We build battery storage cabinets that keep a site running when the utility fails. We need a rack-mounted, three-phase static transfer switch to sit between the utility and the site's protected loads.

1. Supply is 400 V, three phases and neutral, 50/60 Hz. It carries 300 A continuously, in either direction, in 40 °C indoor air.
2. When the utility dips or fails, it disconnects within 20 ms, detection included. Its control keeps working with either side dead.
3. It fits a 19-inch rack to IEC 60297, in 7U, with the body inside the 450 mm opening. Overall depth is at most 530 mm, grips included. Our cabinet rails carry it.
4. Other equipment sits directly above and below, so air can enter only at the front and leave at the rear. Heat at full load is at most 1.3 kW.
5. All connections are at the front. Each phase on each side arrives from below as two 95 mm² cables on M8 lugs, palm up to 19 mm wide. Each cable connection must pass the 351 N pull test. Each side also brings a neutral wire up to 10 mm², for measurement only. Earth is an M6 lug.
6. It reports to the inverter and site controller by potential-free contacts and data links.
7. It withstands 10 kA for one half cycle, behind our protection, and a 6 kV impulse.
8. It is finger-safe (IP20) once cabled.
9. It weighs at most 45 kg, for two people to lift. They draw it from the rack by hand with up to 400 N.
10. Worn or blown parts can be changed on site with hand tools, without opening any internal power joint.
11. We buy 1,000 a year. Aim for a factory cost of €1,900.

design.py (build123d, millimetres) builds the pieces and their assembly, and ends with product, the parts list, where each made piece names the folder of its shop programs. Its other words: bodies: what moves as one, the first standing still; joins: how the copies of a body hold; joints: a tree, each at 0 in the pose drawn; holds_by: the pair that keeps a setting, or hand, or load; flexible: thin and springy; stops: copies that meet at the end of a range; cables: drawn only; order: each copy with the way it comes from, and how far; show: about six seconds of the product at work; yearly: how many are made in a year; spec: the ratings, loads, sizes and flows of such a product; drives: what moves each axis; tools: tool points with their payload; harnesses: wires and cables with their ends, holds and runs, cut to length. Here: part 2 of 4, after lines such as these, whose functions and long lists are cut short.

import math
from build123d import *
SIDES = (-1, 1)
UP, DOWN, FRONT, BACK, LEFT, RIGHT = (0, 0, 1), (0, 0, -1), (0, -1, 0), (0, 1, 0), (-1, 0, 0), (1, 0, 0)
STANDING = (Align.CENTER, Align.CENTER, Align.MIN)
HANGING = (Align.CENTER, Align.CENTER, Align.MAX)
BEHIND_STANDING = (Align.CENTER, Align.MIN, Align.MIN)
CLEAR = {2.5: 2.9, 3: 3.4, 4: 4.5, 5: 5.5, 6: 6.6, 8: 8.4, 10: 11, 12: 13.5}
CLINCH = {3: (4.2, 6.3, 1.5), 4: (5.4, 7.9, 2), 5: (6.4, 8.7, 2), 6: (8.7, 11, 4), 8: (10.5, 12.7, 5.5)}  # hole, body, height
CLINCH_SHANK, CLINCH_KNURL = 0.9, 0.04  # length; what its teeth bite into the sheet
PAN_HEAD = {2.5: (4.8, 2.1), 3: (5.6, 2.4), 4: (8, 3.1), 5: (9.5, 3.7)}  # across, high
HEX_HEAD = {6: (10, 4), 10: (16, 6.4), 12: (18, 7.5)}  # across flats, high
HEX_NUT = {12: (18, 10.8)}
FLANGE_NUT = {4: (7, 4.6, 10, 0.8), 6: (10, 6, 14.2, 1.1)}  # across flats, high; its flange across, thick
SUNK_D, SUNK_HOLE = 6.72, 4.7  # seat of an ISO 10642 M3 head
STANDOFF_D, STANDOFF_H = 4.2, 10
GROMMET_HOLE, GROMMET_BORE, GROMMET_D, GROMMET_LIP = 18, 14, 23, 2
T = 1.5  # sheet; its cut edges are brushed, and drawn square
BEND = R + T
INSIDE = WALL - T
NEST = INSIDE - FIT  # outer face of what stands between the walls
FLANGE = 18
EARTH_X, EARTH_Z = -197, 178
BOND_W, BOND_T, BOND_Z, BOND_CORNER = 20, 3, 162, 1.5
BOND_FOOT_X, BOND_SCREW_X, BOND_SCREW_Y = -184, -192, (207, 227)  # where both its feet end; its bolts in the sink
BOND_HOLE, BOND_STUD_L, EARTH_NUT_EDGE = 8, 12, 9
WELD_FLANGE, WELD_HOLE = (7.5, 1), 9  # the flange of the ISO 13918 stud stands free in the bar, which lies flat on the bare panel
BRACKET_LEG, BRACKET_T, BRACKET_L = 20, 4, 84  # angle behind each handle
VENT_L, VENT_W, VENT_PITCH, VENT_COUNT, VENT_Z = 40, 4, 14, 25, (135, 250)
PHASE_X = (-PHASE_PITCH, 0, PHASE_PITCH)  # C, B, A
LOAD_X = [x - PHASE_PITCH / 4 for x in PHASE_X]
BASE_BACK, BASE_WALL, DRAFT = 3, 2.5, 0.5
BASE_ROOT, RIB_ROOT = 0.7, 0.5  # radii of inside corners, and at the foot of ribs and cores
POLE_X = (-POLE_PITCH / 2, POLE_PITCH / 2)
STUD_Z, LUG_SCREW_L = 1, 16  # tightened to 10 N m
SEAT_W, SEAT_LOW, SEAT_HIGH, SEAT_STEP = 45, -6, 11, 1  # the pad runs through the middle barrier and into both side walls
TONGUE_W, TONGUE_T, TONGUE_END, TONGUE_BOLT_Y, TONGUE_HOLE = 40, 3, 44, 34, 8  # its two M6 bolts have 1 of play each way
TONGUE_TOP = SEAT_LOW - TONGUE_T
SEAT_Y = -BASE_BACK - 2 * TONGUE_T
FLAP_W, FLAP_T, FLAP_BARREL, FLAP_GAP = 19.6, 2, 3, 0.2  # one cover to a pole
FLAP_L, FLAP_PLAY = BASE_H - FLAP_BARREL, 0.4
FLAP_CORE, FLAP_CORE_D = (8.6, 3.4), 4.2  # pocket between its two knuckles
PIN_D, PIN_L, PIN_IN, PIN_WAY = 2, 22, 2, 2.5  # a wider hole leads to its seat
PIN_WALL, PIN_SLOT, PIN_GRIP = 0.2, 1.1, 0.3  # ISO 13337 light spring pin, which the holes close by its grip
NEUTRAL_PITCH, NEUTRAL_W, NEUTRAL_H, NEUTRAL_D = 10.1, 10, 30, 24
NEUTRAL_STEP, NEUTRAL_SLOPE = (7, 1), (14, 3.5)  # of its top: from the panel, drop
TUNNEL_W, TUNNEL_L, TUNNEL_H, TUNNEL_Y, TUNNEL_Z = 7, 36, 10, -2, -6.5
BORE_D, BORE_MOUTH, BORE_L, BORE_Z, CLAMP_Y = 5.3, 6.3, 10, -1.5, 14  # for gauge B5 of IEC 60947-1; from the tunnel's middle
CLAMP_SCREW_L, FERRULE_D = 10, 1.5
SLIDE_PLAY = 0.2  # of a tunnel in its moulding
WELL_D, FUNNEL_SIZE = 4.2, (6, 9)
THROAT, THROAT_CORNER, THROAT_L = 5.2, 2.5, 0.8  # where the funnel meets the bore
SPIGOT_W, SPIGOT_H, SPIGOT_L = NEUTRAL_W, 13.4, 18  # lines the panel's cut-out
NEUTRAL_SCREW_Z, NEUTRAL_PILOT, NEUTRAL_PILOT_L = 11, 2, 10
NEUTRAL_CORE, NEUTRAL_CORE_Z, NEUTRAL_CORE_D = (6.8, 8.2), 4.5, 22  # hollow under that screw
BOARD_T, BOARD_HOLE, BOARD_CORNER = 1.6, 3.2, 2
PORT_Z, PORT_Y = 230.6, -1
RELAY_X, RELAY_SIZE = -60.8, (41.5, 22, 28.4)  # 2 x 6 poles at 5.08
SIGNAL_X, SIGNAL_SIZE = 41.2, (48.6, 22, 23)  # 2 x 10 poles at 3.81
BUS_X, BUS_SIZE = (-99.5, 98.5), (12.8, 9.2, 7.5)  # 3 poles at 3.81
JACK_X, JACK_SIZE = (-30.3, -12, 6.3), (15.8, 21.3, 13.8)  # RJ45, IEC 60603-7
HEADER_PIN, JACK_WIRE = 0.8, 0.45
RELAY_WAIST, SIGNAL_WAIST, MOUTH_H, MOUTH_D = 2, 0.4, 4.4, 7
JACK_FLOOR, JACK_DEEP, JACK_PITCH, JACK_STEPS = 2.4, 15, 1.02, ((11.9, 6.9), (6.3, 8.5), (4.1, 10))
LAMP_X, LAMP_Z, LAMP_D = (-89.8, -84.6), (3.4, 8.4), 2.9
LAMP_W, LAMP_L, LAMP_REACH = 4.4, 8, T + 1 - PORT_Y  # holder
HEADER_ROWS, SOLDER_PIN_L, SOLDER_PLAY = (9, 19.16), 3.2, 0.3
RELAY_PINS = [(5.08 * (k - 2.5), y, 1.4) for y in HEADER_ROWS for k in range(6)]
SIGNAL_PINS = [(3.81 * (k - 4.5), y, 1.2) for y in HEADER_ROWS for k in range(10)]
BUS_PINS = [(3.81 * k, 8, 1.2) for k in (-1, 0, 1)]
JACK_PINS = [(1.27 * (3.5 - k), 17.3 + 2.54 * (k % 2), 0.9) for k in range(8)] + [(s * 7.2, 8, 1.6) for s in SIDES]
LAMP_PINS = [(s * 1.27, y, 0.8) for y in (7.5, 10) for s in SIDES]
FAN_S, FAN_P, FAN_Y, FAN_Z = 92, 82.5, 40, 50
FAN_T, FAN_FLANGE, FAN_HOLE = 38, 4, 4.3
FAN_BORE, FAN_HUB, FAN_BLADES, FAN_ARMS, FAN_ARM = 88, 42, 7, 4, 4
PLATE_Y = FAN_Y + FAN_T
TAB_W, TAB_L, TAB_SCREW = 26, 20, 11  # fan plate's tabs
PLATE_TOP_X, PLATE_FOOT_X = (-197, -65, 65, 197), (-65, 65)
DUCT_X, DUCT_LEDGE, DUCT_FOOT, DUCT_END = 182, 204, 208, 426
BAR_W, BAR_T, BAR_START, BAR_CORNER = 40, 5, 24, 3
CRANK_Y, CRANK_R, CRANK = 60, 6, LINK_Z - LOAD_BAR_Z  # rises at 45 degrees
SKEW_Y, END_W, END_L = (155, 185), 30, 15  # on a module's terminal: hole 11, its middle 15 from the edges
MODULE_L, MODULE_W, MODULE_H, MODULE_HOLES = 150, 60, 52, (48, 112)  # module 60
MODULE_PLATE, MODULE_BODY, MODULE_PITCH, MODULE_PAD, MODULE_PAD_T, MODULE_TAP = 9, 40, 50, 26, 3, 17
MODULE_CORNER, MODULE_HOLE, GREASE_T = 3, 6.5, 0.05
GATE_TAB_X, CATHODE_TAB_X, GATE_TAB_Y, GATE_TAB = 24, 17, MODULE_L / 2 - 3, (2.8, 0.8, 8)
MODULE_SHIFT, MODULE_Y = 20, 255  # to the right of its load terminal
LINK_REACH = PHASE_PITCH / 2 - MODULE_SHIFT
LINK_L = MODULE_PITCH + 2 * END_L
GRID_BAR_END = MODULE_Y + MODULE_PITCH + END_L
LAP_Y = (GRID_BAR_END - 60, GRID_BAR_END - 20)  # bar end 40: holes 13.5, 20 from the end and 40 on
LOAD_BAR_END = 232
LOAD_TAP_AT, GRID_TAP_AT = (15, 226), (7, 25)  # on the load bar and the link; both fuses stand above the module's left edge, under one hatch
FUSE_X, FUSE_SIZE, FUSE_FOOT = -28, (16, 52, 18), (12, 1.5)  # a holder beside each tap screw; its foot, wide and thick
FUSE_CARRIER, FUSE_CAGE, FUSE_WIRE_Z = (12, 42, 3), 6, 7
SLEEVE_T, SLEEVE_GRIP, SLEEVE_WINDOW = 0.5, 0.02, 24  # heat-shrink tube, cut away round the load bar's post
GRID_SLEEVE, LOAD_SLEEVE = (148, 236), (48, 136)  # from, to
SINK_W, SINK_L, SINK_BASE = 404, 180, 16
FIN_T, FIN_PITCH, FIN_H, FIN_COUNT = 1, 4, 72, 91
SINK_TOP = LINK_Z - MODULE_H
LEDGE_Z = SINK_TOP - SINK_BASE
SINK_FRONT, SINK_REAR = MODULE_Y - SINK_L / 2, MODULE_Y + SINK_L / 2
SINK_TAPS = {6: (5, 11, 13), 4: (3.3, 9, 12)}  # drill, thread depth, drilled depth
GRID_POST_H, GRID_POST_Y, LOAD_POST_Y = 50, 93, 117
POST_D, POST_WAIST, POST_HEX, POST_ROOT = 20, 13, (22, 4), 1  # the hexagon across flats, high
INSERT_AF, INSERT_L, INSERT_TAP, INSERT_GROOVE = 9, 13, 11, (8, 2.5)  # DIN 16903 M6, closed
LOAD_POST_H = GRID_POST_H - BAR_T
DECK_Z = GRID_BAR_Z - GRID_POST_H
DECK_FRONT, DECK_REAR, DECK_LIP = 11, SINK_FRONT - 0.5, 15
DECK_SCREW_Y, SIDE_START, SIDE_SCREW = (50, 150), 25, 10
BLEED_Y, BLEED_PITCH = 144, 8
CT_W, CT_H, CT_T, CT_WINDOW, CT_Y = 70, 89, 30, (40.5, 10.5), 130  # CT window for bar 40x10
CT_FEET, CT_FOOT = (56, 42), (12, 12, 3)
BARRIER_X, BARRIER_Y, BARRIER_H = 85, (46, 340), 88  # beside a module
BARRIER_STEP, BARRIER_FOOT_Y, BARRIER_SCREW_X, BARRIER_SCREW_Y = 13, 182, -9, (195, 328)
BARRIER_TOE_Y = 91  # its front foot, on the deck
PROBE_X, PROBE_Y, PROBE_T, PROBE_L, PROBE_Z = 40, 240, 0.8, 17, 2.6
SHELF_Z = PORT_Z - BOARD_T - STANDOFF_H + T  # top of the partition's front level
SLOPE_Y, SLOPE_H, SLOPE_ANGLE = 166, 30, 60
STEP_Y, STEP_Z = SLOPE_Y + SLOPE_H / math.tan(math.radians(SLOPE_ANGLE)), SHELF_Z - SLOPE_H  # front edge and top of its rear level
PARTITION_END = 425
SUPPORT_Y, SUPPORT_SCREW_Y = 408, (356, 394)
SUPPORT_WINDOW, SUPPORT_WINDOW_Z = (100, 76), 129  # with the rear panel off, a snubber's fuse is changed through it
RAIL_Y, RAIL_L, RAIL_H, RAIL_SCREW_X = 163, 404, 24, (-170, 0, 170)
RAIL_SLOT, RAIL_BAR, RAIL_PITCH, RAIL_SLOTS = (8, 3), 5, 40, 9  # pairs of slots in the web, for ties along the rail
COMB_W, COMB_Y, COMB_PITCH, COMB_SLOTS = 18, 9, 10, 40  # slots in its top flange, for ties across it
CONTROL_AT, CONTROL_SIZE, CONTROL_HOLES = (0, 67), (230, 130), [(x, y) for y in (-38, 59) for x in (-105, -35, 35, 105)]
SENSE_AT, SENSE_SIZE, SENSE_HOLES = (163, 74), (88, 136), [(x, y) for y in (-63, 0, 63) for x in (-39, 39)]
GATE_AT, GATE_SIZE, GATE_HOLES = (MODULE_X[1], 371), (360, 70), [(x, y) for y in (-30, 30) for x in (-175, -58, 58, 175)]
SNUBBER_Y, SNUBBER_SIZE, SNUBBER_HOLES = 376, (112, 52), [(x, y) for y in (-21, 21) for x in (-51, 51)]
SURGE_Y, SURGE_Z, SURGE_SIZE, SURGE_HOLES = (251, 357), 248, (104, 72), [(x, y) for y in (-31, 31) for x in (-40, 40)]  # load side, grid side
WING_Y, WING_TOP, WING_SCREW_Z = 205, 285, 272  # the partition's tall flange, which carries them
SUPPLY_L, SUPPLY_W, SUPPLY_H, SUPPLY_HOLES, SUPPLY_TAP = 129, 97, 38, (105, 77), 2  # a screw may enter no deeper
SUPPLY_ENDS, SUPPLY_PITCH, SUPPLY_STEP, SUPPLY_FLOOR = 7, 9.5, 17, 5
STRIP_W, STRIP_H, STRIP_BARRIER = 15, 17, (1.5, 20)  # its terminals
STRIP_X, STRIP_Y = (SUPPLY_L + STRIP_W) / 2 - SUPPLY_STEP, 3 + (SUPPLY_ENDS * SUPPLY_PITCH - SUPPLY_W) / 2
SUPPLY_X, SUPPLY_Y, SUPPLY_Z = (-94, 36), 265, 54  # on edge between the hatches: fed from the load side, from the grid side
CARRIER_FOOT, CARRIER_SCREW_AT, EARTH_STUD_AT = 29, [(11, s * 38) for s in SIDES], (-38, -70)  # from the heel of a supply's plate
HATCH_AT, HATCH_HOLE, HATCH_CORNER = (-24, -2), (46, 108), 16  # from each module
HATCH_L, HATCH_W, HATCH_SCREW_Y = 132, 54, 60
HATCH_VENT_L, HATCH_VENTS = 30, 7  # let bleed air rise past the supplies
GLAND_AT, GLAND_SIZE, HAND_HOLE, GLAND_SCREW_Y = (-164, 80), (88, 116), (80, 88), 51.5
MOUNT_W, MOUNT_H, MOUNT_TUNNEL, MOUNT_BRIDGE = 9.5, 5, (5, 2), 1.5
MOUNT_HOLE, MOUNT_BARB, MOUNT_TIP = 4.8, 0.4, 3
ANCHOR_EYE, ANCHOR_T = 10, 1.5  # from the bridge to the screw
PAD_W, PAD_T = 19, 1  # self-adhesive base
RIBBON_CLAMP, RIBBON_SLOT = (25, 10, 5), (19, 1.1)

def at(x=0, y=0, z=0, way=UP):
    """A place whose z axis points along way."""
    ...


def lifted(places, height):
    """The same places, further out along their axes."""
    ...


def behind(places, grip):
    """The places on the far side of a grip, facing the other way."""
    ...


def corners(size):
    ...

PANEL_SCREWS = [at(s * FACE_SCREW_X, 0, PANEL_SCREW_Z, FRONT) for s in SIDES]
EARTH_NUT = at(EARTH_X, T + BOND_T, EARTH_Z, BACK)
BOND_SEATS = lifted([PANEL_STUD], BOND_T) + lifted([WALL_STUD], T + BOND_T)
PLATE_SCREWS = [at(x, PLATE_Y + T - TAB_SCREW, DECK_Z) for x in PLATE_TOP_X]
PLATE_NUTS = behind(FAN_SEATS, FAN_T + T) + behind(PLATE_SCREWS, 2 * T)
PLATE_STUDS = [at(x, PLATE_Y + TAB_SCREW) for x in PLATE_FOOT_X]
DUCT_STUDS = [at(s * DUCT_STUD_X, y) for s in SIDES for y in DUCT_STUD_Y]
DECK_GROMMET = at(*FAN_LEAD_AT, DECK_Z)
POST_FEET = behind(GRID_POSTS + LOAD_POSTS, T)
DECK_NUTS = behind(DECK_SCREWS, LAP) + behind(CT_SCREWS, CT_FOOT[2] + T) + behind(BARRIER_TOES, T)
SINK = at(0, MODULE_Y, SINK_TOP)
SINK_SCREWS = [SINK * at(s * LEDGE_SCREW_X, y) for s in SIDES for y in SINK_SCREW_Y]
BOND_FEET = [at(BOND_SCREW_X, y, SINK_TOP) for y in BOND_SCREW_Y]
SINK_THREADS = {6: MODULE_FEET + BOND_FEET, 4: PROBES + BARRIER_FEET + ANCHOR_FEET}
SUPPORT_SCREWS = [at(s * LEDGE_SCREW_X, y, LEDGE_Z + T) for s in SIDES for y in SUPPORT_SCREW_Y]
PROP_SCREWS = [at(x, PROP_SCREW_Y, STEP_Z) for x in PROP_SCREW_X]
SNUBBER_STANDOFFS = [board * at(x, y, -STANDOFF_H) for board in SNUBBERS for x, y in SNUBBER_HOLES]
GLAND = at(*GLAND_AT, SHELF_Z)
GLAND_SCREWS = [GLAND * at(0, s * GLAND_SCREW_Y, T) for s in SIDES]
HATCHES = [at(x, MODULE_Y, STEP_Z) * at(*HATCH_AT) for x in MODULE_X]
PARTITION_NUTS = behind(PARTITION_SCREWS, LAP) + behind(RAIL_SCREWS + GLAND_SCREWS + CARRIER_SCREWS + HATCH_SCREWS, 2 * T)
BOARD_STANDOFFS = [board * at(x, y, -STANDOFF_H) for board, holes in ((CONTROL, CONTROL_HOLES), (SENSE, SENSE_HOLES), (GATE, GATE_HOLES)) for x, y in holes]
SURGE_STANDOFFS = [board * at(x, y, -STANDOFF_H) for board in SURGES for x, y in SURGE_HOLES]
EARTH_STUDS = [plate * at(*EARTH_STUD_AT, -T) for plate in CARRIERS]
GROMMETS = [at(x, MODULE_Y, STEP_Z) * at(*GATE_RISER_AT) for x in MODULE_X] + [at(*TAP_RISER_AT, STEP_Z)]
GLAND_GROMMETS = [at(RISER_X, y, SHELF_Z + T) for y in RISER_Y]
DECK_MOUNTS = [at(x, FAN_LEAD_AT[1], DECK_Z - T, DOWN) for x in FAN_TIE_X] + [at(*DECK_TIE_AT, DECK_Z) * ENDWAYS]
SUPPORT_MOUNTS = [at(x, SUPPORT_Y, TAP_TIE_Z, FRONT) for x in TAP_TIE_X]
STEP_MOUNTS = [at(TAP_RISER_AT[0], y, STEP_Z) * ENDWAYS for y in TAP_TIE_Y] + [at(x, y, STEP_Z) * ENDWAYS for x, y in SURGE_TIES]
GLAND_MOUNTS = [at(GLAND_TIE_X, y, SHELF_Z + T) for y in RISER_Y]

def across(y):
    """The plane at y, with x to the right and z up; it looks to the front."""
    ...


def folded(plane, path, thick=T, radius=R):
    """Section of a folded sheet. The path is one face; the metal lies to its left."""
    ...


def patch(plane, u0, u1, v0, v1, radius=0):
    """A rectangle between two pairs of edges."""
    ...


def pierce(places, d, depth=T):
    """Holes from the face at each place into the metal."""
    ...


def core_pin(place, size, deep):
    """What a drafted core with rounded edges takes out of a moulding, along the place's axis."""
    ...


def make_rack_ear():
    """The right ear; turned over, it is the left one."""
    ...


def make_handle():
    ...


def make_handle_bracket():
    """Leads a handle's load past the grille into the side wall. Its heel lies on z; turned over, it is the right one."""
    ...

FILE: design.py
def make_terminal_cover():
    """Flips up about x through its origin until it leans on the panel; its two knuckles grip the pin."""
    back = FLAP_T - FLAP_BARREL
    pocket = core_pin(at(0, FLAP_BARREL, 0, FRONT), FLAP_CORE, FLAP_CORE_D)
    with BuildPart() as cover:
        with BuildSketch(Plane.YZ) as section:
            Circle(FLAP_BARREL)
            Rectangle(FLAP_BARREL, FLAP_BARREL, align=Align.MAX)
            with Locations((back, 0)):
                Rectangle(FLAP_T, FLAP_L, align=Align.MAX)
            fillet(section.vertices().sort_by_distance((back, -FLAP_BARREL))[0], BASE_ROOT)
        extrude(amount=FLAP_W / 2, both=True)
        add(pocket, mode=Mode.SUBTRACT)
        pierce([at(FLAP_W / 2, way=RIGHT)], PIN_D, FLAP_W)
    return cover.part


def make_terminal_conductor():
    """An upright pad with a clinched M8 nut for each lug, and a narrower tongue that leaves the base through its collar and is bolted to the bar."""
    under, step = TONGUE_TOP - TONGUE_T, SEAT_LOW + SEAT_STEP
    half = [(TONGUE_W / 2, step), (SEAT_W / 2, step + SEAT_STEP), (SEAT_W / 2, SEAT_HIGH)]
    with BuildPart() as conductor:
        extrude(folded(Plane.YZ, [(SEAT_Y, step), (SEAT_Y, under), (TONGUE_END, under)], TONGUE_T, TONGUE_T), TONGUE_W / 2, both=True)
        with BuildSketch(across(SEAT_Y + TONGUE_T)):
            Polygon(*half, *[(-x, z) for x, z in reversed(half)], align=None)
        extrude(amount=TONGUE_T)
        pierce([at(x, SEAT_Y, STUD_Z, FRONT) for x in POLE_X], CLINCH[8][0], TONGUE_T)
        pierce([at(x, TONGUE_BOLT_Y, TONGUE_TOP) for x in POLE_X], TONGUE_HOLE, TONGUE_T)
    return conductor.part


# ---- Neutral feed-through
def screw_well(s):
    """Its set screw stands in it, and so keeps the tunnel in the pole: the outer well at s = -1, the inner at 1."""
    with BuildPart() as well:
        with BuildSketch(Plane.XY.offset(TUNNEL_Z + TUNNEL_H / 2)):
            with Locations((0, TUNNEL_Y + s * CLAMP_Y)):
                Circle(WELL_D / 2)
        extrude(amount=NEUTRAL_H, taper=-2 * DRAFT)
    return well.part


def make_neutral_terminal():
    """One pole. The wire enters from the front; the mould parts at the panel, y = 0."""
    top, seat = NEUTRAL_H / 2, TUNNEL_Y - TUNNEL_L / 2
    (step, drop), (slope, fall) = NEUTRAL_STEP, NEUTRAL_SLOPE
    wells = [screw_well(s) for s in SIDES]
    hollow = core_pin(at(0, 0, NEUTRAL_CORE_Z, FRONT), NEUTRAL_CORE, NEUTRAL_CORE_D)
    with BuildPart() as pole:
        with BuildSketch(across(0)):
            Rectangle(NEUTRAL_W, NEUTRAL_H)
        extrude(amount=NEUTRAL_D, taper=DRAFT)
        with BuildSketch(Plane.YZ):
            lean = (slope - step) * math.tan(math.radians(2 * DRAFT))
            Polygon((-step, top), (-NEUTRAL_D, top), (-NEUTRAL_D, top - fall), (-slope, top - drop - lean), (-step, top - drop), align=None)
        extrude(amount=NEUTRAL_W, both=True, mode=Mode.SUBTRACT)
        with BuildSketch(across(-NEUTRAL_D)):
            with Locations((0, TUNNEL_Z + BORE_Z)):
                RectangleRounded(*FUNNEL_SIZE, 2 * RIB_ROOT)
        with BuildSketch(across(seat - THROAT_L)) as throat:
            with Locations((0, TUNNEL_Z + BORE_Z)):
                RectangleRounded(THROAT, THROAT, THROAT_CORNER)
        loft(ruled=True, mode=Mode.SUBTRACT)
        extrude(throat.sketch, -THROAT_L, mode=Mode.SUBTRACT)
        # spigot, and the tunnel's pocket
        with BuildSketch(across(0)):
            with Locations((0, TUNNEL_Z)):
                Rectangle(SPIGOT_W, SPIGOT_H)
        extrude(amount=-SPIGOT_L, taper=DRAFT)
        with BuildSketch(across(seat)):
            with Locations((0, TUNNEL_Z)):
                RectangleRounded(TUNNEL_W + SLIDE_PLAY, TUNNEL_H + SLIDE_PLAY, RIB_ROOT)
        extrude(amount=seat - SPIGOT_L, taper=-DRAFT, mode=Mode.SUBTRACT)
        add(wells, mode=Mode.SUBTRACT)
        # the hollow over the tunnel, and the fixing screw's pilot hole
        add(hollow, mode=Mode.SUBTRACT)
        with BuildSketch(across(0)):
            with Locations((0, NEUTRAL_SCREW_Z)):
                Circle(NEUTRAL_PILOT / 2)
        extrude(amount=NEUTRAL_PILOT_L, taper=DRAFT, mode=Mode.SUBTRACT)
    return pole.part


def make_neutral_tunnel():
    """A countersunk bore for a wire at each end, and an M4 thread into each bore."""
    with BuildPart() as tunnel:
        Box(TUNNEL_W, TUNNEL_L, TUNNEL_H)
        fillet(tunnel.edges().filter_by(Axis.Y), RIB_ROOT)
        mouths = [at(0, s * TUNNEL_L / 2, BORE_Z, (0, s, 0)) for s in SIDES]
        pierce(mouths, BORE_D, BORE_L)
        with Locations(*mouths):
            Cone(BORE_D / 2, BORE_MOUTH / 2, (BORE_MOUTH - BORE_D) / 2, align=HANGING, mode=Mode.SUBTRACT)
        with Locations(*lifted(mouths, -BORE_L)):
            Cone(0, BORE_D / 2, 0.3 * BORE_D, align=HANGING, mode=Mode.SUBTRACT)
        pierce([at(0, s * CLAMP_Y, TUNNEL_H / 2) for s in SIDES], 4, TUNNEL_H / 2 - BORE_Z)
    return tunnel.part


# ---- Air duct
def make_fan_plate():
    low, high = T + BEND, DECK_Z - T - BEND
    with BuildPart() as plate:
        with BuildSketch(across(PLATE_Y + T)) as blank:
            with Locations((0, DECK_Z / 2)):
                Rectangle(2 * INSIDE - 1, DECK_Z - 2 * T - 0.6)
            chamfer(blank.vertices(), 2)
            with Locations(*[(x, FAN_Z) for x in PHASE_X]):
                Circle(FAN_BORE / 2, mode=Mode.SUBTRACT)
            with Locations(*[(x, DECK_Z - T) for x in PLATE_TOP_X], *[(x, T) for x in PLATE_FOOT_X]):
                Rectangle(TAB_W + 4, 2 * BEND + 3, mode=Mode.SUBTRACT)  # bend reliefs
        extrude(amount=T)
        for x in PLATE_TOP_X:
            extrude(folded(Plane.YZ.offset(x), [(PLATE_Y + T, high - 2), (PLATE_Y + T, DECK_Z - T), (PLATE_Y + T - TAB_L, DECK_Z - T)]), TAB_W / 2, both=True)
        for x in PLATE_FOOT_X:
            extrude(folded(Plane.YZ.offset(x), [(PLATE_Y, low + 2), (PLATE_Y, T), (PLATE_Y + TAB_L, T)]), TAB_W / 2, both=True)
        pierce(PLATE_NUTS, CLINCH[4][0])
        pierce(lifted(PLATE_STUDS, 2 * T), CLEAR[4])
    return plate.part


def make_right_duct_wall():
    """Keeps the air in the fins; its ledge carries the heat sink."""
    front = PLATE_Y + T + 0.5
    with BuildPart() as wall:
        extrude(folded(across(front), [(DUCT_X, LEDGE_Z - BEND - 1), (DUCT_X, T), (DUCT_FOOT, T)]), DUCT_END - front, dir=BACK)
        extrude(folded(across(SINK_FRONT), [(DUCT_LEDGE, LEDGE_Z), (DUCT_X, LEDGE_Z), (DUCT_X, FAN_Z)]), SUPPORT_Y - SINK_FRONT, dir=BACK)
        extrude(patch(Plane.YZ.offset(DUCT_X), front, SINK_FRONT - 5, FAN_Z, DECK_Z - T - 0.3), T)
        pierce(behind(SINK_SCREWS, SINK_BASE + T), CLINCH[5][0])
        pierce(behind(SUPPORT_SCREWS, 2 * T), CLINCH[4][0])
        pierce(lifted(DUCT_STUDS, 2 * T), CLEAR[4])
    return wall.part


def make_left_duct_wall():
    right = make_right_duct_wall()
    with BuildPart() as wall:
        mirror(right, about=Plane.YZ)
    return wall.part


def make_deck():
    """Roof of the intake and the plenum; it carries the posts and current transformers."""
    under, top = DECK_Z - T, DECK_Z - T + FLANGE
    end, apron = DECK_REAR - BEND - 1, NEST - BRACKET_T - 1
    with BuildPart() as deck:
        extrude(folded(across(SIDE_START), [(-NEST, top), (-NEST, under), (NEST, under), (NEST, top)]), end - SIDE_START, dir=BACK)
        extrude(patch(Plane.XY.offset(under), -apron, apron, DECK_FRONT, SIDE_START), T)
        extrude(folded(Plane.YZ, [(DECK_REAR, DECK_Z - DECK_LIP), (DECK_REAR, DECK_Z), (end, DECK_Z)]), DUCT_X - 0.5, both=True)
        with BuildSketch(Plane.XY.offset(under)):
            with Locations(*[(x, BLEED_Y) for x in LOAD_X]):
                with GridLocations(0, BLEED_PITCH, 1, 3):
                    SlotOverall(30, VENT_W)  # bleed air for the bars and snubbers
        extrude(amount=T, mode=Mode.SUBTRACT)
        pierce(DECK_NUTS, CLINCH[4][0])
        pierce(PLATE_SCREWS, CLEAR[4])
        pierce(POST_FEET, CLEAR[6])
        pierce([DECK_GROMMET], GROMMET_HOLE)
        pierce(DECK_MOUNTS, MOUNT_HOLE)
    return deck.part


def make_heat_sink():
    """Skived fins hang under the base; the origin is the middle of the milled top face."""
    own = SINK.inverse()
    with BuildPart() as sink:
        Box(SINK_W, SINK_L, SINK_BASE, align=HANGING)
        pierce([own * place for place in SINK_SCREWS], CLEAR[5], SINK_BASE)
        for d, feet in SINK_THREADS.items():
            drill, thread, deep = SINK_TAPS[d]
            places = [own * foot for foot in feet]
            pierce(places, d, thread)
            pierce(places, drill, deep)
        with BuildSketch(Plane.XY.offset(-SINK_BASE)):
            with GridLocations(FIN_PITCH, 0, FIN_COUNT, 1):
                Rectangle(FIN_T, SINK_L)
        extrude(amount=-FIN_H)
    return sink.part


# ---- Bars
def make_grid_bar():
    """Straight, so that the current transformer slips over it."""
    with BuildPart() as bar:
        extrude(patch(Plane.XY, -BAR_W / 2, BAR_W / 2, BAR_START, GRID_BAR_END, BAR_CORNER), BAR_T)
        pierce([at(x, TONGUE_BOLT_Y, BAR_T) for x in POLE_X], CLINCH[6][0], BAR_T)
        pierce([at(0, GRID_POST_Y, BAR_T)], CLEAR[6], BAR_T)
        pierce([at(0, y, BAR_T) for y in LAP_Y], CLEAR[12], BAR_T)
    return bar.part


def crank_line(start, end):
    """The underside of a load bar, seen from the side."""
    return [(start, 0), (CRANK_Y, 0), (CRANK_Y + CRANK, CRANK), (end, CRANK)]


def make_load_bar():
    """Cranked up from the lower terminal row, and skewed over to module terminal 1; its tip carries the tap fuse."""
    bolt, top = MODULE_Y - MODULE_PITCH, CRANK + BAR_T
    edge = [(0, BAR_W, BAR_START), (0, BAR_W, SKEW_Y[0]), (MODULE_SHIFT, END_W, SKEW_Y[1]), (MODULE_SHIFT, END_W, LOAD_BAR_END)]
    with BuildPart() as bar:
        extrude(folded(Plane.YZ, crank_line(BAR_START, LOAD_BAR_END), BAR_T, CRANK_R), BAR_W, both=True)
        with BuildSketch() as plan:
            Polygon(*[(x + w / 2, y) for x, w, y in edge], *[(x - w / 2, y) for x, w, y in reversed(edge)], align=None)
            fillet(plan.vertices(), BAR_CORNER)
        extrude(amount=top, mode=Mode.INTERSECT)
        pierce([at(x, TONGUE_BOLT_Y, BAR_T) for x in POLE_X], CLINCH[6][0], BAR_T)
        pierce([at(0, LOAD_POST_Y, top)], CLEAR[6], BAR_T)
        pierce([at(*LOAD_TAP_AT, top)], 4, BAR_T)
        pierce([at(MODULE_SHIFT, bolt, top)], CLEAR[10], BAR_T)
    return bar.part


def sleeve_section(y):
    with BuildSketch(across(y)) as section:
        with Locations((0, BAR_T / 2)):
            RectangleRounded(BAR_W + 2 * SLEEVE_T, BAR_T + 2 * SLEEVE_T, SLEEVE_T)
            Rectangle(BAR_W - SLEEVE_GRIP, BAR_T - SLEEVE_GRIP, mode=Mode.SUBTRACT)
    return section.sketch


def make_grid_sleeve():
    start, end = GRID_SLEEVE
    with BuildPart() as sleeve:
        extrude(sleeve_section(start), end - start, dir=BACK)
    return sleeve.part


def make_load_sleeve():
    with BuildPart() as sleeve:
        with BuildLine(Plane.YZ) as underside:
            FilletPolyline(*crank_line(*LOAD_SLEEVE), radius=(CRANK_R + BAR_T, CRANK_R))
        sweep(sleeve_section(LOAD_SLEEVE[0]), underside.line)
        with Locations((0, LOAD_POST_Y)):
            Hole(SLEEVE_WINDOW / 2)
    return sleeve.part


def make_link():
    """Joins module terminals 2 and 3, which makes the pair anti-parallel, and reaches under the grid bar."""
    with BuildPart() as link:
        extrude(patch(Plane.XY, -END_W / 2, LINK_REACH + BAR_W / 2, -END_L, LINK_L - END_L, BAR_CORNER), BAR_T)
        pierce([at(0, y, BAR_T) for y in (0, MODULE_PITCH)], CLEAR[10], BAR_T)
        pierce([at(LINK_REACH, y - MODULE_Y, BAR_T) for y in LAP_Y], CLEAR[12], BAR_T)
        pierce([at(*GRID_TAP_AT, BAR_T)], 4, BAR_T)
    return link.part


def make_earth_bar():
    """Lies on the left wall. One foot lies behind the panel and carries the earth nut; the other stands on the heat sink."""
    low, high, half = BOND_Z - BOND_W / 2, BOND_Z + BOND_W / 2, BOND_W / 2
    front, rear = BOND_SCREW_Y[0] - half, BOND_SCREW_Y[1] + half
    with BuildPart() as bar:
        extrude(folded(Plane.XY.offset(low), [(-INSIDE, front), (-INSIDE, T), (BOND_FOOT_X, T)], BOND_T, BOND_T), BOND_W)
        extrude(patch(across(T + BOND_T), EARTH_X - EARTH_NUT_EDGE, BOND_FOOT_X, high, EARTH_Z + half), BOND_T)
        extrude(folded(across(rear), [(-INSIDE, high), (-INSIDE, SINK_TOP), (BOND_FOOT_X, SINK_TOP)], BOND_T, BOND_T), rear - front)
        short = bar.edges().filter_by(lambda edge: abs(edge.length - BOND_T) < 0.01)
        fillet(short.group_by(Axis.X)[-1] + short.group_by(Axis.Z)[-1], BOND_CORNER)
        pierce([EARTH_NUT], CLINCH[6][0], BOND_T)
        pierce(BOND_SEATS[:1], WELD_HOLE, BOND_T)
        pierce(BOND_SEATS[1:] + lifted(BOND_FEET, BOND_T), BOND_HOLE, BOND_T)
    return bar.part


def post_ends(height):
    return [at(way=DOWN), at(z=height)]


def make_post(height):
    """Glass polyester, pressed round an insert at each end; the hexagon takes a spanner and lengthens the creepage path."""
    flats, high = POST_HEX
    end, waist, corner, middle = POST_D / 2, POST_WAIST / 2, 0.6 * flats, height / 2
    half = [(0, 0), (end, 0), (end, INSERT_L), (waist, INSERT_L + end - waist), (waist, middle - high / 2 - POST_ROOT), (corner, middle - high / 2)]
    insert = make_post_insert()
    with BuildPart() as post:
        with BuildSketch(Plane.XZ) as profile:
            Polygon(*half, *[(r, height - z) for r, z in reversed(half)], align=None)
            fillet(profile.vertices().group_by(Axis.X)[1], POST_ROOT)
        revolve()
        extrude(hex_socket(0, flats), height, mode=Mode.INTERSECT)
        with Locations(*post_ends(height)):
            add(insert, mode=Mode.SUBTRACT)
        pierce(post_ends(height), INSERT_GROOVE[0] - 1, INSERT_L)
    return post.part


def make_grid_post():
    return make_post(GRID_POST_H)


def make_load_post():
    return make_post(LOAD_POST_H)


def make_phase_barrier():
    """Stands on the heat sink with a long foot, and on the deck with a short one."""
    deck = DECK_Z - SINK_TOP
    with BuildPart() as barrier:
        for y, z, long in ((BARRIER_FOOT_Y, 0, BARRIER_Y[1] - BARRIER_FOOT_Y), (BARRIER_TOE_Y - FLANGE / 2, deck, FLANGE)):
            extrude(folded(across(y), [(T / 2 - FLANGE, z), (T / 2, z), (T / 2, BARRIER_H)]), long, dir=BACK)
        extrude(patch(Plane.YZ, BARRIER_Y[0], BARRIER_FOOT_Y, BARRIER_STEP, BARRIER_H), T / 2, both=True)
        pierce([at(BARRIER_SCREW_X, BARRIER_TOE_Y, deck + T), *[at(BARRIER_SCREW_X, y, T) for y in BARRIER_SCREW_Y]], CLEAR[4])
    return barrier.part


# ---- Control chamber
def make_support_plate():
    """Roofs the duct behind the sink, carries the snubbers and props the partition."""
    face = SUPPORT_Y + T
    with BuildPart() as plate:
        extrude(folded(Plane.YZ, [(SINK_REAR + 0.5, LEDGE_Z), (face, LEDGE_Z), (face, STEP_Z - 2 * T), (PARTITION_END, STEP_Z - 2 * T)]), DUCT_LEDGE, both=True)
        with BuildSketch(across(face)):
            with Locations(*[(x, SUPPORT_WINDOW_Z) for x in PHASE_X]):
                RectangleRounded(*SUPPORT_WINDOW, 5)
        extrude(amount=T, mode=Mode.SUBTRACT)
        pierce(SUPPORT_SCREWS, CLEAR[4])
        pierce(behind(PROP_SCREWS, 2 * T), CLINCH[4][0])
        pierce(lifted(SNUBBER_STANDOFFS, T), STANDOFF_D)
        pierce(SUPPORT_MOUNTS, MOUNT_HOLE)
    return plate.part


def make_partition():
    """Two levels joined by a slope, between the power and the control chamber; its tall right flange carries the surge boards."""
    levels = ((SHELF_Z, SIDE_START, SLOPE_Y - 5, None), (STEP_Z, WING_Y, SUPPORT_Y - 5, WING_TOP))
    with BuildPart() as partition:
        path = [(PARTITION_END, STEP_Z), (STEP_Y, STEP_Z), (SLOPE_Y, SHELF_Z), (T, SHELF_Z), (T, SHELF_Z - FLANGE)]
        extrude(folded(Plane.YZ, path), NEST - BEND - 1, both=True)
        for z, start, end, wing in levels:
            under, top = z - T, z - T + FLANGE
            extrude(folded(across(start), [(-NEST, top), (-NEST, under), (NEST, under), (NEST, wing or top)]), end - start, dir=BACK)
        pierce(PARTITION_NUTS, CLINCH[4][0])
        pierce(behind(PANEL_SCREWS, 2 * T), CLINCH[3][0])
        pierce(lifted(BOARD_STANDOFFS + SURGE_STANDOFFS, T), STANDOFF_D)
        pierce(PROP_SCREWS, CLEAR[4])
        pierce(lifted(EARTH_STUDS, T), 4)
        pierce(GROMMETS, GROMMET_HOLE)
        pierce(STEP_MOUNTS, MOUNT_HOLE)
        with BuildSketch(Plane(GLAND)):
            RectangleRounded(*HAND_HOLE, 8)
        with BuildSketch(*HATCHES):
            RectangleRounded(*HATCH_HOLE, HATCH_CORNER)
        extrude(amount=-T, mode=Mode.SUBTRACT)
    return partition.part


def make_gland_plate():
    """Closes the hand hole through which the fan and sensor leads are drawn up."""
    own = GLAND.inverse()
    with BuildPart() as plate:
        with BuildSketch():
            RectangleRounded(*GLAND_SIZE, 4)
        extrude(amount=T)
        for places, d in ((GLAND_SCREWS, CLEAR[4]), (GLAND_GROMMETS, GROMMET_HOLE), (GLAND_MOUNTS, MOUNT_HOLE)):
            pierce([own * place for place in places], d)
    return plate.part


def make_fuse_hatch():
    """Closes the partition over one phase's two tap fuses."""
    with BuildPart() as hatch:
        with BuildSketch():
            SlotOverall(HATCH_L, HATCH_W, rotation=90)
            with GridLocations(0, VENT_PITCH, 1, HATCH_VENTS):
                SlotOverall(HATCH_VENT_L, VENT_W, mode=Mode.SUBTRACT)
        extrude(amount=T)
        pierce([at(0, s * HATCH_SCREW_Y, T) for s in SIDES], CLEAR[4])
    return hatch.part


def make_supply_plate():
    """An angle. A supply is screwed to its web on the bench; both then lift out from above."""
    with BuildPart() as plate:
        extrude(folded(across(0), [(0, SUPPLY_Z + SUPPLY_W / 2), (0, 0), (CARRIER_FOOT, 0)]), SUPPLY_L / 2, both=True)
        fillet(plate.edges().filter_by(Axis.X).group_by(Axis.Z)[-1] + plate.edges().filter_by(Axis.Z).group_by(Axis.X)[-1], BEND)
        pierce([at(x, y, T) for x, y in CARRIER_SCREW_AT], CLEAR[4])
        pierce([at(T, y, SUPPLY_Z + z, RIGHT) for y, z in corners(SUPPLY_HOLES)], CLEAR[3])
    return plate.part


def make_tie_rail():
    """A Z: mains wires are tied behind its web, 24 V wires in front, and crossing bundles on top."""
    with BuildPart() as rail:
        extrude(folded(Plane.YZ, [(-FLANGE, 0), (0, 0), (0, RAIL_H - T), (COMB_W, RAIL_H - T)]), RAIL_L / 2, both=True)
        with BuildSketch(across(0)):
            with Locations((0, RAIL_H / 2)):
                with GridLocations(RAIL_PITCH, RAIL_BAR + RAIL_SLOT[1], RAIL_SLOTS, 2):
                    SlotOverall(*RAIL_SLOT)
        extrude(amount=T, mode=Mode.SUBTRACT)
        with BuildSketch(Plane.XY.offset(RAIL_H)):
            with Locations((0, COMB_Y)):
                with GridLocations(COMB_PITCH, 0, COMB_SLOTS, 1):
                    SlotOverall(*RAIL_SLOT, rotation=90)
        extrude(amount=-T, mode=Mode.SUBTRACT)
        pierce([at(x, -SIDE_SCREW, T) for x in RAIL_SCREW_X], CLEAR[4])
    return rail.part


def bare_board(size, holes, pins=()):
    with BuildPart() as board:
        with BuildSketch():
            RectangleRounded(*size, BOARD_CORNER)
            with Locations(*holes):
                Circle(BOARD_HOLE / 2, mode=Mode.SUBTRACT)
        extrude(amount=BOARD_T)
        for drill in sorted({d for _, _, d in pins}):
            pierce([at(x, y, BOARD_T) for x, y, d in pins if d == drill], drill, BOARD_T)
    return board.part

def make_control_board():
    ports = (([RELAY_X], RELAY_PINS), ([SIGNAL_X], SIGNAL_PINS), (BUS_X, BUS_PINS), (JACK_X, JACK_PINS), (LAMP_X, LAMP_PINS))
    holes = [(middle + x - CONTROL_AT[0], PORT_Y + y - CONTROL_AT[1], d) for middles, pins in ports for middle in middles for x, y, d in pins]
    return bare_board(CONTROL_SIZE, CONTROL_HOLES, holes)


def make_sensing_board():
    return bare_board(SENSE_SIZE, SENSE_HOLES)


def make_gate_board():
    return bare_board(GATE_SIZE, GATE_HOLES)


def make_snubber_board():
    return bare_board(SNUBBER_SIZE, SNUBBER_HOLES)


def make_surge_board():
    return bare_board(SURGE_SIZE, SURGE_HOLES)


# ---- Bought units
def make_fan_frame():
    """The outlet, with the struts, lies on z = 0; air flows toward -z."""
    with BuildPart() as frame:
        with BuildSketch(Plane.XY, Plane.XY.offset(FAN_T - FAN_FLANGE)):
            RectangleRounded(FAN_S, FAN_S, 4)
        extrude(amount=FAN_FLANGE)
        with BuildSketch():
            Circle(FAN_S / 2 - 0.2)
            with GridLocations(FAN_P, FAN_P, 2, 2):
                Circle(4)  # closed corners bear the long screws
            for angle in (45, -45):
                Rectangle(FAN_P * math.sqrt(2), 3, rotation=angle)
        extrude(amount=FAN_T)
        pierce([at(z=FAN_T)], FAN_BORE, FAN_T)
        pierce([at(x, y, FAN_T) for x, y in corners((FAN_P, FAN_P))], FAN_HOLE, FAN_T)
        with BuildSketch():
            Circle(FAN_HUB / 2)
            with PolarLocations(FAN_BORE / 4, FAN_ARMS):
                Rectangle(FAN_BORE / 2 + 1, FAN_ARM)
        extrude(amount=FAN_ARM)
        Cylinder(5, FAN_T - 10, align=STANDING)  # bearing tube
    return frame.part


def make_fan_rotor():
    low, high = FAN_ARM + 0.4, FAN_T - 0.5
    middle, tip = (low + high) / 2, FAN_BORE / 2 - 1.2
    with BuildPart() as blade:
        for r, lean in ((FAN_HUB / 2 - 3, 64), (tip + 2, 42)):
            c, s = math.cos(math.radians(lean)), math.sin(math.radians(lean))
            half = 0.44 * (high - low) / s
            with BuildSketch(Plane((r, 0, middle), (0, c, s), (1, 0, 0))):
                with BuildLine():
                    ThreePointArc((-half, 0), (0, 0.14 * half + 1.4), (half, 0))
                    ThreePointArc((half, 0), (0, 0.14 * half), (-half, 0))
                make_face()
        loft()
        Cylinder(tip, FAN_T, align=STANDING, mode=Mode.INTERSECT)
    with BuildPart() as rotor:
        with Locations((0, 0, low)):
            Cylinder(FAN_HUB / 2, high - low, align=STANDING)
        fillet(rotor.edges().group_by(Axis.Z)[-1], 2)
        with PolarLocations(0, FAN_BLADES):
            add(blade.part)
        Cylinder(5.05, FAN_T - 9.9, align=STANDING, mode=Mode.SUBTRACT)
    return rotor.part


def module_footprint(z):
    with BuildSketch(Plane.XY.offset(z)) as footprint:
        RectangleRounded(MODULE_W, MODULE_L, MODULE_CORNER)
        with Locations(*corners(MODULE_HOLES)):
            Circle(MODULE_HOLE / 2, mode=Mode.SUBTRACT)
    return footprint.sketch


def make_grease_film():
    with BuildPart() as film:
        extrude(module_footprint(0), GREASE_T)
    return film.part


def make_module_plate():
    with BuildPart() as plate:
        extrude(module_footprint(GREASE_T), MODULE_PLATE - GREASE_T)
    return plate.part


def make_module_case():
    seat = MODULE_H - MODULE_PAD_T
    with BuildPart() as case:
        with BuildSketch(Plane.XY.offset(MODULE_PLATE)):
            RectangleRounded(MODULE_W, MODULE_L, MODULE_CORNER)
            with GridLocations(MODULE_W, MODULE_HOLES[1], 2, 2):
                SlotOverall(26, 14, mode=Mode.SUBTRACT)  # room for the fixing screws
        extrude(amount=MODULE_BODY - MODULE_PLATE)
        with BuildSketch(Plane.XY.offset(MODULE_BODY)):
            with GridLocations(0, MODULE_PITCH, 1, 3):
                RectangleRounded(MODULE_PAD + 4, MODULE_PAD + 4, 2)
        extrude(amount=seat - MODULE_BODY)
        pierce([at(0, k * MODULE_PITCH, seat) for k in (-1, 0, 1)], 10, MODULE_TAP)
    return case.part


def make_module_terminals():
    """Power terminals 1, 2 and 3 from the front; gate and cathode tabs, 2.8 x 0.8, at the rear."""
    with BuildPart() as terminals:
        with BuildSketch(Plane.XY.offset(MODULE_H - MODULE_PAD_T)):
            with GridLocations(0, MODULE_PITCH, 1, 3):
                Rectangle(MODULE_PAD, MODULE_PAD)
                Circle(CLEAR[10] / 2, mode=Mode.SUBTRACT)
        extrude(amount=MODULE_PAD_T)
        with Locations(*[(s * x, GATE_TAB_Y, MODULE_BODY) for s in SIDES for x in (GATE_TAB_X, CATHODE_TAB_X)]):
            Box(*GATE_TAB, align=STANDING)
    return terminals.part


def make_current_transformer():
    with BuildPart() as case:
        with BuildSketch(across(0)) as face:
            Rectangle(CT_W, CT_H, align=(Align.CENTER, Align.MIN))
            fillet(face.vertices().group_by(Axis.Y)[-1], 12)
            with Locations((0, GRID_POST_H + BAR_T / 2)):
                Rectangle(*CT_WINDOW, mode=Mode.SUBTRACT)
        extrude(amount=CT_T / 2, both=True)
        with Locations(*corners(CT_FEET)):
            Box(*CT_FOOT, align=STANDING)
        pierce([at(x, y, CT_FOOT[2]) for x, y in corners(CT_FEET)], CLEAR[4], CT_FOOT[2])
    return case.part


def make_fuse_metal():
    """The foot, which the tap screw at the origin holds on the bar, and the clamp for the fused lead."""
    wide, thick = FUSE_FOOT
    with BuildPart() as metal:
        extrude(patch(Plane.XY, FUSE_X, wide / 2, -wide / 2, wide / 2, thick), thick)
        pierce([at(z=thick)], CLEAR[4], thick)
        with Locations(at(FUSE_X, FUSE_SIZE[1] / 2, FUSE_WIRE_Z, BACK)):
            Box(FUSE_CAGE, FUSE_CAGE, FUSE_CAGE, align=HANGING)
    return metal.part


def make_tap_fuse():
    """The housing; the link lies in a carrier that pulls out upward."""
    metal = make_fuse_metal()
    with BuildPart() as holder:
        with Locations((FUSE_X, 0, 0)):
            Box(*FUSE_SIZE, align=STANDING)
        with Locations((FUSE_X, 0, FUSE_SIZE[2])):
            Box(*FUSE_CARRIER, align=STANDING)
        fillet(holder.edges().filter_by(Axis.Z), FUSE_FOOT[1])
        add(metal, mode=Mode.SUBTRACT)
    return holder.part


def make_post_insert():
    """Its mouth lies on z = 0. The hexagon takes the torque, the groove the pull."""
    root, wide = INSERT_GROOVE
    with BuildPart() as insert:
        Cylinder(root / 2, INSERT_L, align=HANGING)
        for z in (0, -(INSERT_L + wide) / 2):
            extrude(hex_socket(z, INSERT_AF), (wide - INSERT_L) / 2)
        pierce([at()], 6, INSERT_TAP)
    return insert.part


def make_thermistor():
    with BuildPart() as probe:
        with BuildSketch():
            Circle(4)
            Rectangle(4, 10, align=(Align.CENTER, Align.MIN))
            Circle(2.15, mode=Mode.SUBTRACT)
        extrude(amount=PROBE_T)
        with Locations(at(0, PROBE_L, PROBE_Z, FRONT)):
            Cylinder(2.5, 10, align=STANDING)
    return probe.part


def make_supply():
    """Enclosed supply; its terminals stand on the step at +x."""
    with BuildPart() as supply:
        Box(SUPPLY_L, SUPPLY_W, SUPPLY_FLOOR, align=STANDING)
        with Locations((-SUPPLY_STEP / 2, 0, 0)):
            Box(SUPPLY_L - SUPPLY_STEP, SUPPLY_W, SUPPLY_H, align=STANDING)
        with Locations((-SUPPLY_STEP / 2, 0, SUPPLY_H)):
            with GridLocations(8, 8, 12, 10):
                Cylinder(2.5, 2, mode=Mode.SUBTRACT)
        pierce([at(x, y, 0, DOWN) for x, y in corners(SUPPLY_HOLES)], 3, 2 * SUPPLY_TAP)
    return supply.part


def make_supply_strip():
    with BuildPart() as strip:
        with Locations((STRIP_X, STRIP_Y, SUPPLY_FLOOR)):
            Box(STRIP_W, SUPPLY_ENDS * SUPPLY_PITCH, STRIP_H - SUPPLY_FLOOR, align=STANDING)
            with GridLocations(0, SUPPLY_PITCH, 1, SUPPLY_ENDS + 1):
                Box(STRIP_W, *STRIP_BARRIER, align=STANDING)
    return strip.part


def make_supply_terminals():
    """L1, L2, earth, two minus and two plus, along y."""
    with BuildPart() as terminals:
        with Locations((STRIP_X, STRIP_Y, STRIP_H)):
            with GridLocations(0, SUPPLY_PITCH, 1, SUPPLY_ENDS):
                Cylinder(3.3, 2.5, align=STANDING)
    return terminals.part


def make_supply_guard():
    with BuildPart() as guard:
        with Locations((STRIP_X, STRIP_Y, SUPPLY_FLOOR + STRIP_BARRIER[1])):
            Box(STRIP_W, SUPPLY_ENDS * SUPPLY_PITCH + STRIP_BARRIER[0], 1.2, align=STANDING)
    return guard.part


def solder_pins(pins):
    for drill in sorted({d for _, _, d in pins}):
        with Locations(*[(x, y) for x, y, d in pins if d == drill]):
            Cylinder((drill - SOLDER_PLAY) / 2, SOLDER_PIN_L, align=HANGING)


def make_double_header(size, pins, rows, waist):
    """Two rows of pins behind the face y = 0, with a threaded flange at each end; the face steps back by waist between them."""
    wide, deep, high = size
    poles, pitch = len(pins) // 2, pins[1][0] - pins[0][0]
    with BuildPart() as header:
        Box(wide, deep, high, align=BEHIND_STANDING)
        extrude(patch(across(waist), -wide, wide, rows[0] + 4, rows[1] - 4), waist, mode=Mode.SUBTRACT)
        with BuildSketch(across(0)):
            with Locations(*[(0, z) for z in rows]):
                Rectangle(poles * pitch, MOUTH_H - 1.6)
                with GridLocations(pitch, 0, poles, 1):
                    RectangleRounded(pitch - 0.8, MOUTH_H, 1)
                    Rectangle(HEADER_PIN, HEADER_PIN, mode=Mode.SUBTRACT)
                with GridLocations(wide - 6, 0, 2, 1):
                    Circle(1.25)
        extrude(amount=-MOUTH_D, mode=Mode.SUBTRACT)
        solder_pins(pins)
    return header.part


def make_bus_header():
    with BuildPart() as header:
        Box(*BUS_SIZE, align=BEHIND_STANDING)
        with BuildSketch(across(0)):
            with Locations(*[(x, BUS_SIZE[2] / 2) for x, _, _ in BUS_PINS]):
                RectangleRounded(2.8, 5.2, 0.8)
                Rectangle(HEADER_PIN, HEADER_PIN, mode=Mode.SUBTRACT)
        extrude(amount=-MOUTH_D, mode=Mode.SUBTRACT)
        solder_pins(BUS_PINS)
    return header.part


def make_data_socket():
    """Shielded RJ45, latch up; eight contact wires rise from its floor toward its back."""
    contact = [(2, JACK_FLOOR - JACK_WIRE / 2), (4, JACK_FLOOR - JACK_WIRE / 2), (JACK_DEEP - 1, 2.5 * JACK_FLOOR)]
    with BuildPart() as jack:
        Box(*JACK_SIZE, align=BEHIND_STANDING)
        with BuildSketch(across(0)):
            with Locations((0, JACK_FLOOR)):
                for wide, high in JACK_STEPS:
                    Rectangle(wide, high, align=(Align.CENTER, Align.MIN))
        extrude(amount=-JACK_DEEP, mode=Mode.SUBTRACT)
        for k in range(8):
            extrude(folded(Plane.YZ.offset((k - 3.5) * JACK_PITCH), contact, JACK_WIRE, JACK_WIRE), JACK_WIRE / 2, both=True)
        solder_pins(JACK_PINS)
    return jack.part


def make_lamp_pair():
    """Two lamps above each other in a holder; their domes reach through the panel."""
    with BuildPart() as lamps:
        with Locations(*[at(0, LAMP_REACH, z, FRONT) for z in LAMP_Z]):
            Cylinder(LAMP_D / 2, LAMP_REACH, align=STANDING)
        fillet(lamps.edges().filter_by(GeomType.CIRCLE).group_by(Axis.Y)[0], 0.4 * LAMP_D)
        with Locations((0, LAMP_REACH, 0)):
            Box(LAMP_W, LAMP_L, LAMP_Z[1] + 2.5, align=BEHIND_STANDING)
        solder_pins(LAMP_PINS)
    return lamps.part


def make_grommet():
    with BuildPart() as grommet:
        with Locations((0, 0, GROMMET_LIP / 2), (0, 0, -T - GROMMET_LIP / 2)):
            Cylinder(GROMMET_D / 2, GROMMET_LIP)
        fillet(grommet.edges().filter_by(GeomType.CIRCLE), 0.4 * GROMMET_LIP)
        Cylinder(GROMMET_HOLE / 2, T, align=HANGING)
        Hole(GROMMET_BORE / 2)
    return grommet.part


def tie_bridge():
    """The bundle lies on it along x; the tie passes through the tunnel under it."""
    wide, high = MOUNT_TUNNEL
    Box(MOUNT_W, MOUNT_W, MOUNT_H, align=STANDING)
    with Locations((0, 0, MOUNT_H - MOUNT_BRIDGE)):
        Box(wide, MOUNT_W, high, align=HANGING, mode=Mode.SUBTRACT)


def make_tie_mount():
    """Its split arrowhead snaps into a hole in the sheet."""
    stem = MOUNT_HOLE / 2
    with BuildPart() as mount:
        tie_bridge()
        Cylinder(stem - 0.05, T, align=HANGING)
        with Locations((0, 0, -T)):
            Cone(stem - 2 * MOUNT_BARB, stem + MOUNT_BARB, MOUNT_TIP, align=HANGING)
        Box(4 * MOUNT_BARB, MOUNT_W, T + MOUNT_TIP, align=HANGING, mode=Mode.SUBTRACT)
    return mount.part


def make_tie_pad():
    with BuildPart() as pad:
        with BuildSketch():
            RectangleRounded(PAD_W, PAD_W, 2)
        extrude(amount=PAD_T)
        tie_bridge()
    return pad.part


def make_tie_anchor():
    with BuildPart() as anchor:
        with BuildSketch():
            with Locations((-ANCHOR_EYE / 2, 0)):
                SlotCenterToCenter(ANCHOR_EYE, MOUNT_W)
        extrude(amount=ANCHOR_T)
        tie_bridge()
        pierce([at(-ANCHOR_EYE, 0, ANCHOR_T)], CLEAR[4], ANCHOR_T)
    return anchor.part


def make_ribbon_clamp():
    """Latched shut; the ribbon passes along y."""
    with BuildPart() as clamp:
        with BuildSketch(across(0)):
            with Locations((0, RIBBON_CLAMP[2] / 2)):
                Rectangle(RIBBON_CLAMP[0], RIBBON_CLAMP[2])
                Rectangle(*RIBBON_SLOT, mode=Mode.SUBTRACT)
        extrude(amount=RIBBON_CLAMP[1] / 2, both=True)
        chamfer(clamp.edges().filter_by(Axis.Y).group_by(Axis.Z)[-1], PAD_T)
    return clamp.part


# ---- Standard fasteners: a screw's head bears on z = 0
def hex_socket(z, flats):
    with BuildSketch(Plane.XY.offset(z)) as socket:
        RegularPolygon(flats / 2, 6, major_radius=False)
    return socket.sketch


def cross_recess(z, d):
    with BuildSketch(Plane.XY.offset(z)) as recess:
        Rectangle(d, d / 4)
        Rectangle(d / 4, d)
    return recess.sketch


def make_pan_screw(d, length):
    head, high = PAN_HEAD[d]
    with BuildPart() as screw:
        Cylinder(head / 2, high, align=STANDING)
        fillet(screw.edges().group_by(Axis.Z)[-1], 0.55 * high)
        Cylinder(d / 2, length, align=HANGING)
        extrude(cross_recess(high, d), -0.6 * high, mode=Mode.SUBTRACT)
    return screw.part


def make_sunk_screw():
    """ISO 10642 M3 x 6"""
    with BuildPart() as screw:
        Cone(1.5, SUNK_D / 2, (SUNK_D - 3) / 2, align=HANGING)
        Cylinder(1.5, 6, align=HANGING)
        extrude(hex_socket(0, 2), -1.5, mode=Mode.SUBTRACT)
    return screw.part


def make_socket_screw(d, length, head, high, key, crown):
    with BuildPart() as screw:
        Cylinder(head / 2, high, align=STANDING)
        fillet(screw.edges().group_by(Axis.Z)[-1], crown)
        Cylinder(d / 2, length, align=HANGING)
        extrude(hex_socket(high, key), -0.6 * high, mode=Mode.SUBTRACT)
    return screw.part


def make_set_screw():
    """ISO 4026 M4; its top face lies on z = 0."""
    with BuildPart() as screw:
        Cylinder(2, CLAMP_SCREW_L, align=HANGING)
        chamfer(screw.edges().group_by(Axis.Z)[0], 0.5)
        extrude(hex_socket(0, 2), -2.5, mode=Mode.SUBTRACT)
    return screw.part


def make_tapping_screw(d, length):
    """Forms its own thread in plastics."""
    head, high = PAN_HEAD[d]
    with BuildPart() as screw:
        with BuildSketch(Plane.XZ) as profile:
            Polygon((0, -length), (d / 10, -length), (d / 2, 0.8 * d - length), (d / 2, 0), (head / 2, 0), (head / 2, high), (0, high), align=None)
            fillet(profile.vertices().group_by(Axis.Y)[-1].sort_by(Axis.X)[-1], 0.45 * high)
        revolve()
        extrude(cross_recess(high, d), -0.6 * high, mode=Mode.SUBTRACT)
    return screw.part


def make_hex_bolt(d, length):
    flats, high = HEX_HEAD[d]
    with BuildPart() as bolt:
        extrude(hex_socket(0, flats), high)
        Cylinder(d / 2, length, align=HANGING)
    return bolt.part


def make_hex_nut(d):
    flats, high = HEX_NUT[d]
    with BuildPart() as nut:
        extrude(hex_socket(0, flats), high)
        Hole(d / 2)
    return nut.part


def make_flange_nut(d):
    flats, high, flange, thick = FLANGE_NUT[d]
    with BuildPart() as nut:
        extrude(hex_socket(0, flats), high)
        Cylinder(flange / 2, thick, align=STANDING)
        Hole(d / 2)
    return nut.part


def make_clinch_nut(d):
    shank, body, high = CLINCH[d]
    with BuildPart() as nut:
        Cylinder(body / 2, high, align=STANDING)
        Cylinder(shank / 2 + CLINCH_KNURL, CLINCH_SHANK, align=HANGING)
        Hole(d / 2)
    return nut.part


def make_hinge_pin():
    """A slotted spring pin, which takes up the scatter of the moulded holes."""
    with BuildPart() as pin:
        Cylinder((PIN_D + PIN_GRIP) / 2, PIN_L, align=STANDING)
        Hole((PIN_D + PIN_GRIP) / 2 - PIN_WALL)
        Box(PIN_SLOT, PIN_D, PIN_L, align=BEHIND_STANDING, mode=Mode.SUBTRACT)
    return pin.part


def make_ring(bore, outside, high):
    """A washer or a standoff."""
    with BuildPart() as ring:
        Cylinder(outside / 2, high, align=STANDING)
        Hole(bore / 2)
    return ring.part


def make_stud(d, length, flange=None):
    """Self-clinching, or with a flange for welding."""
    with BuildPart() as stud:
        Cylinder(d / 2, length, align=STANDING)
        chamfer(stud.edges().group_by(Axis.Z)[-1], d / 10)
        if flange:
            Cylinder(flange[0] / 2, flange[1], align=STANDING)
    return stud.part


if __name__ == "__main__":
    ear, handle, bracket, grommet, supply_plate = make_rack_ear(), make_handle(), make_handle_bracket(), make_grommet(), make_supply_plate()
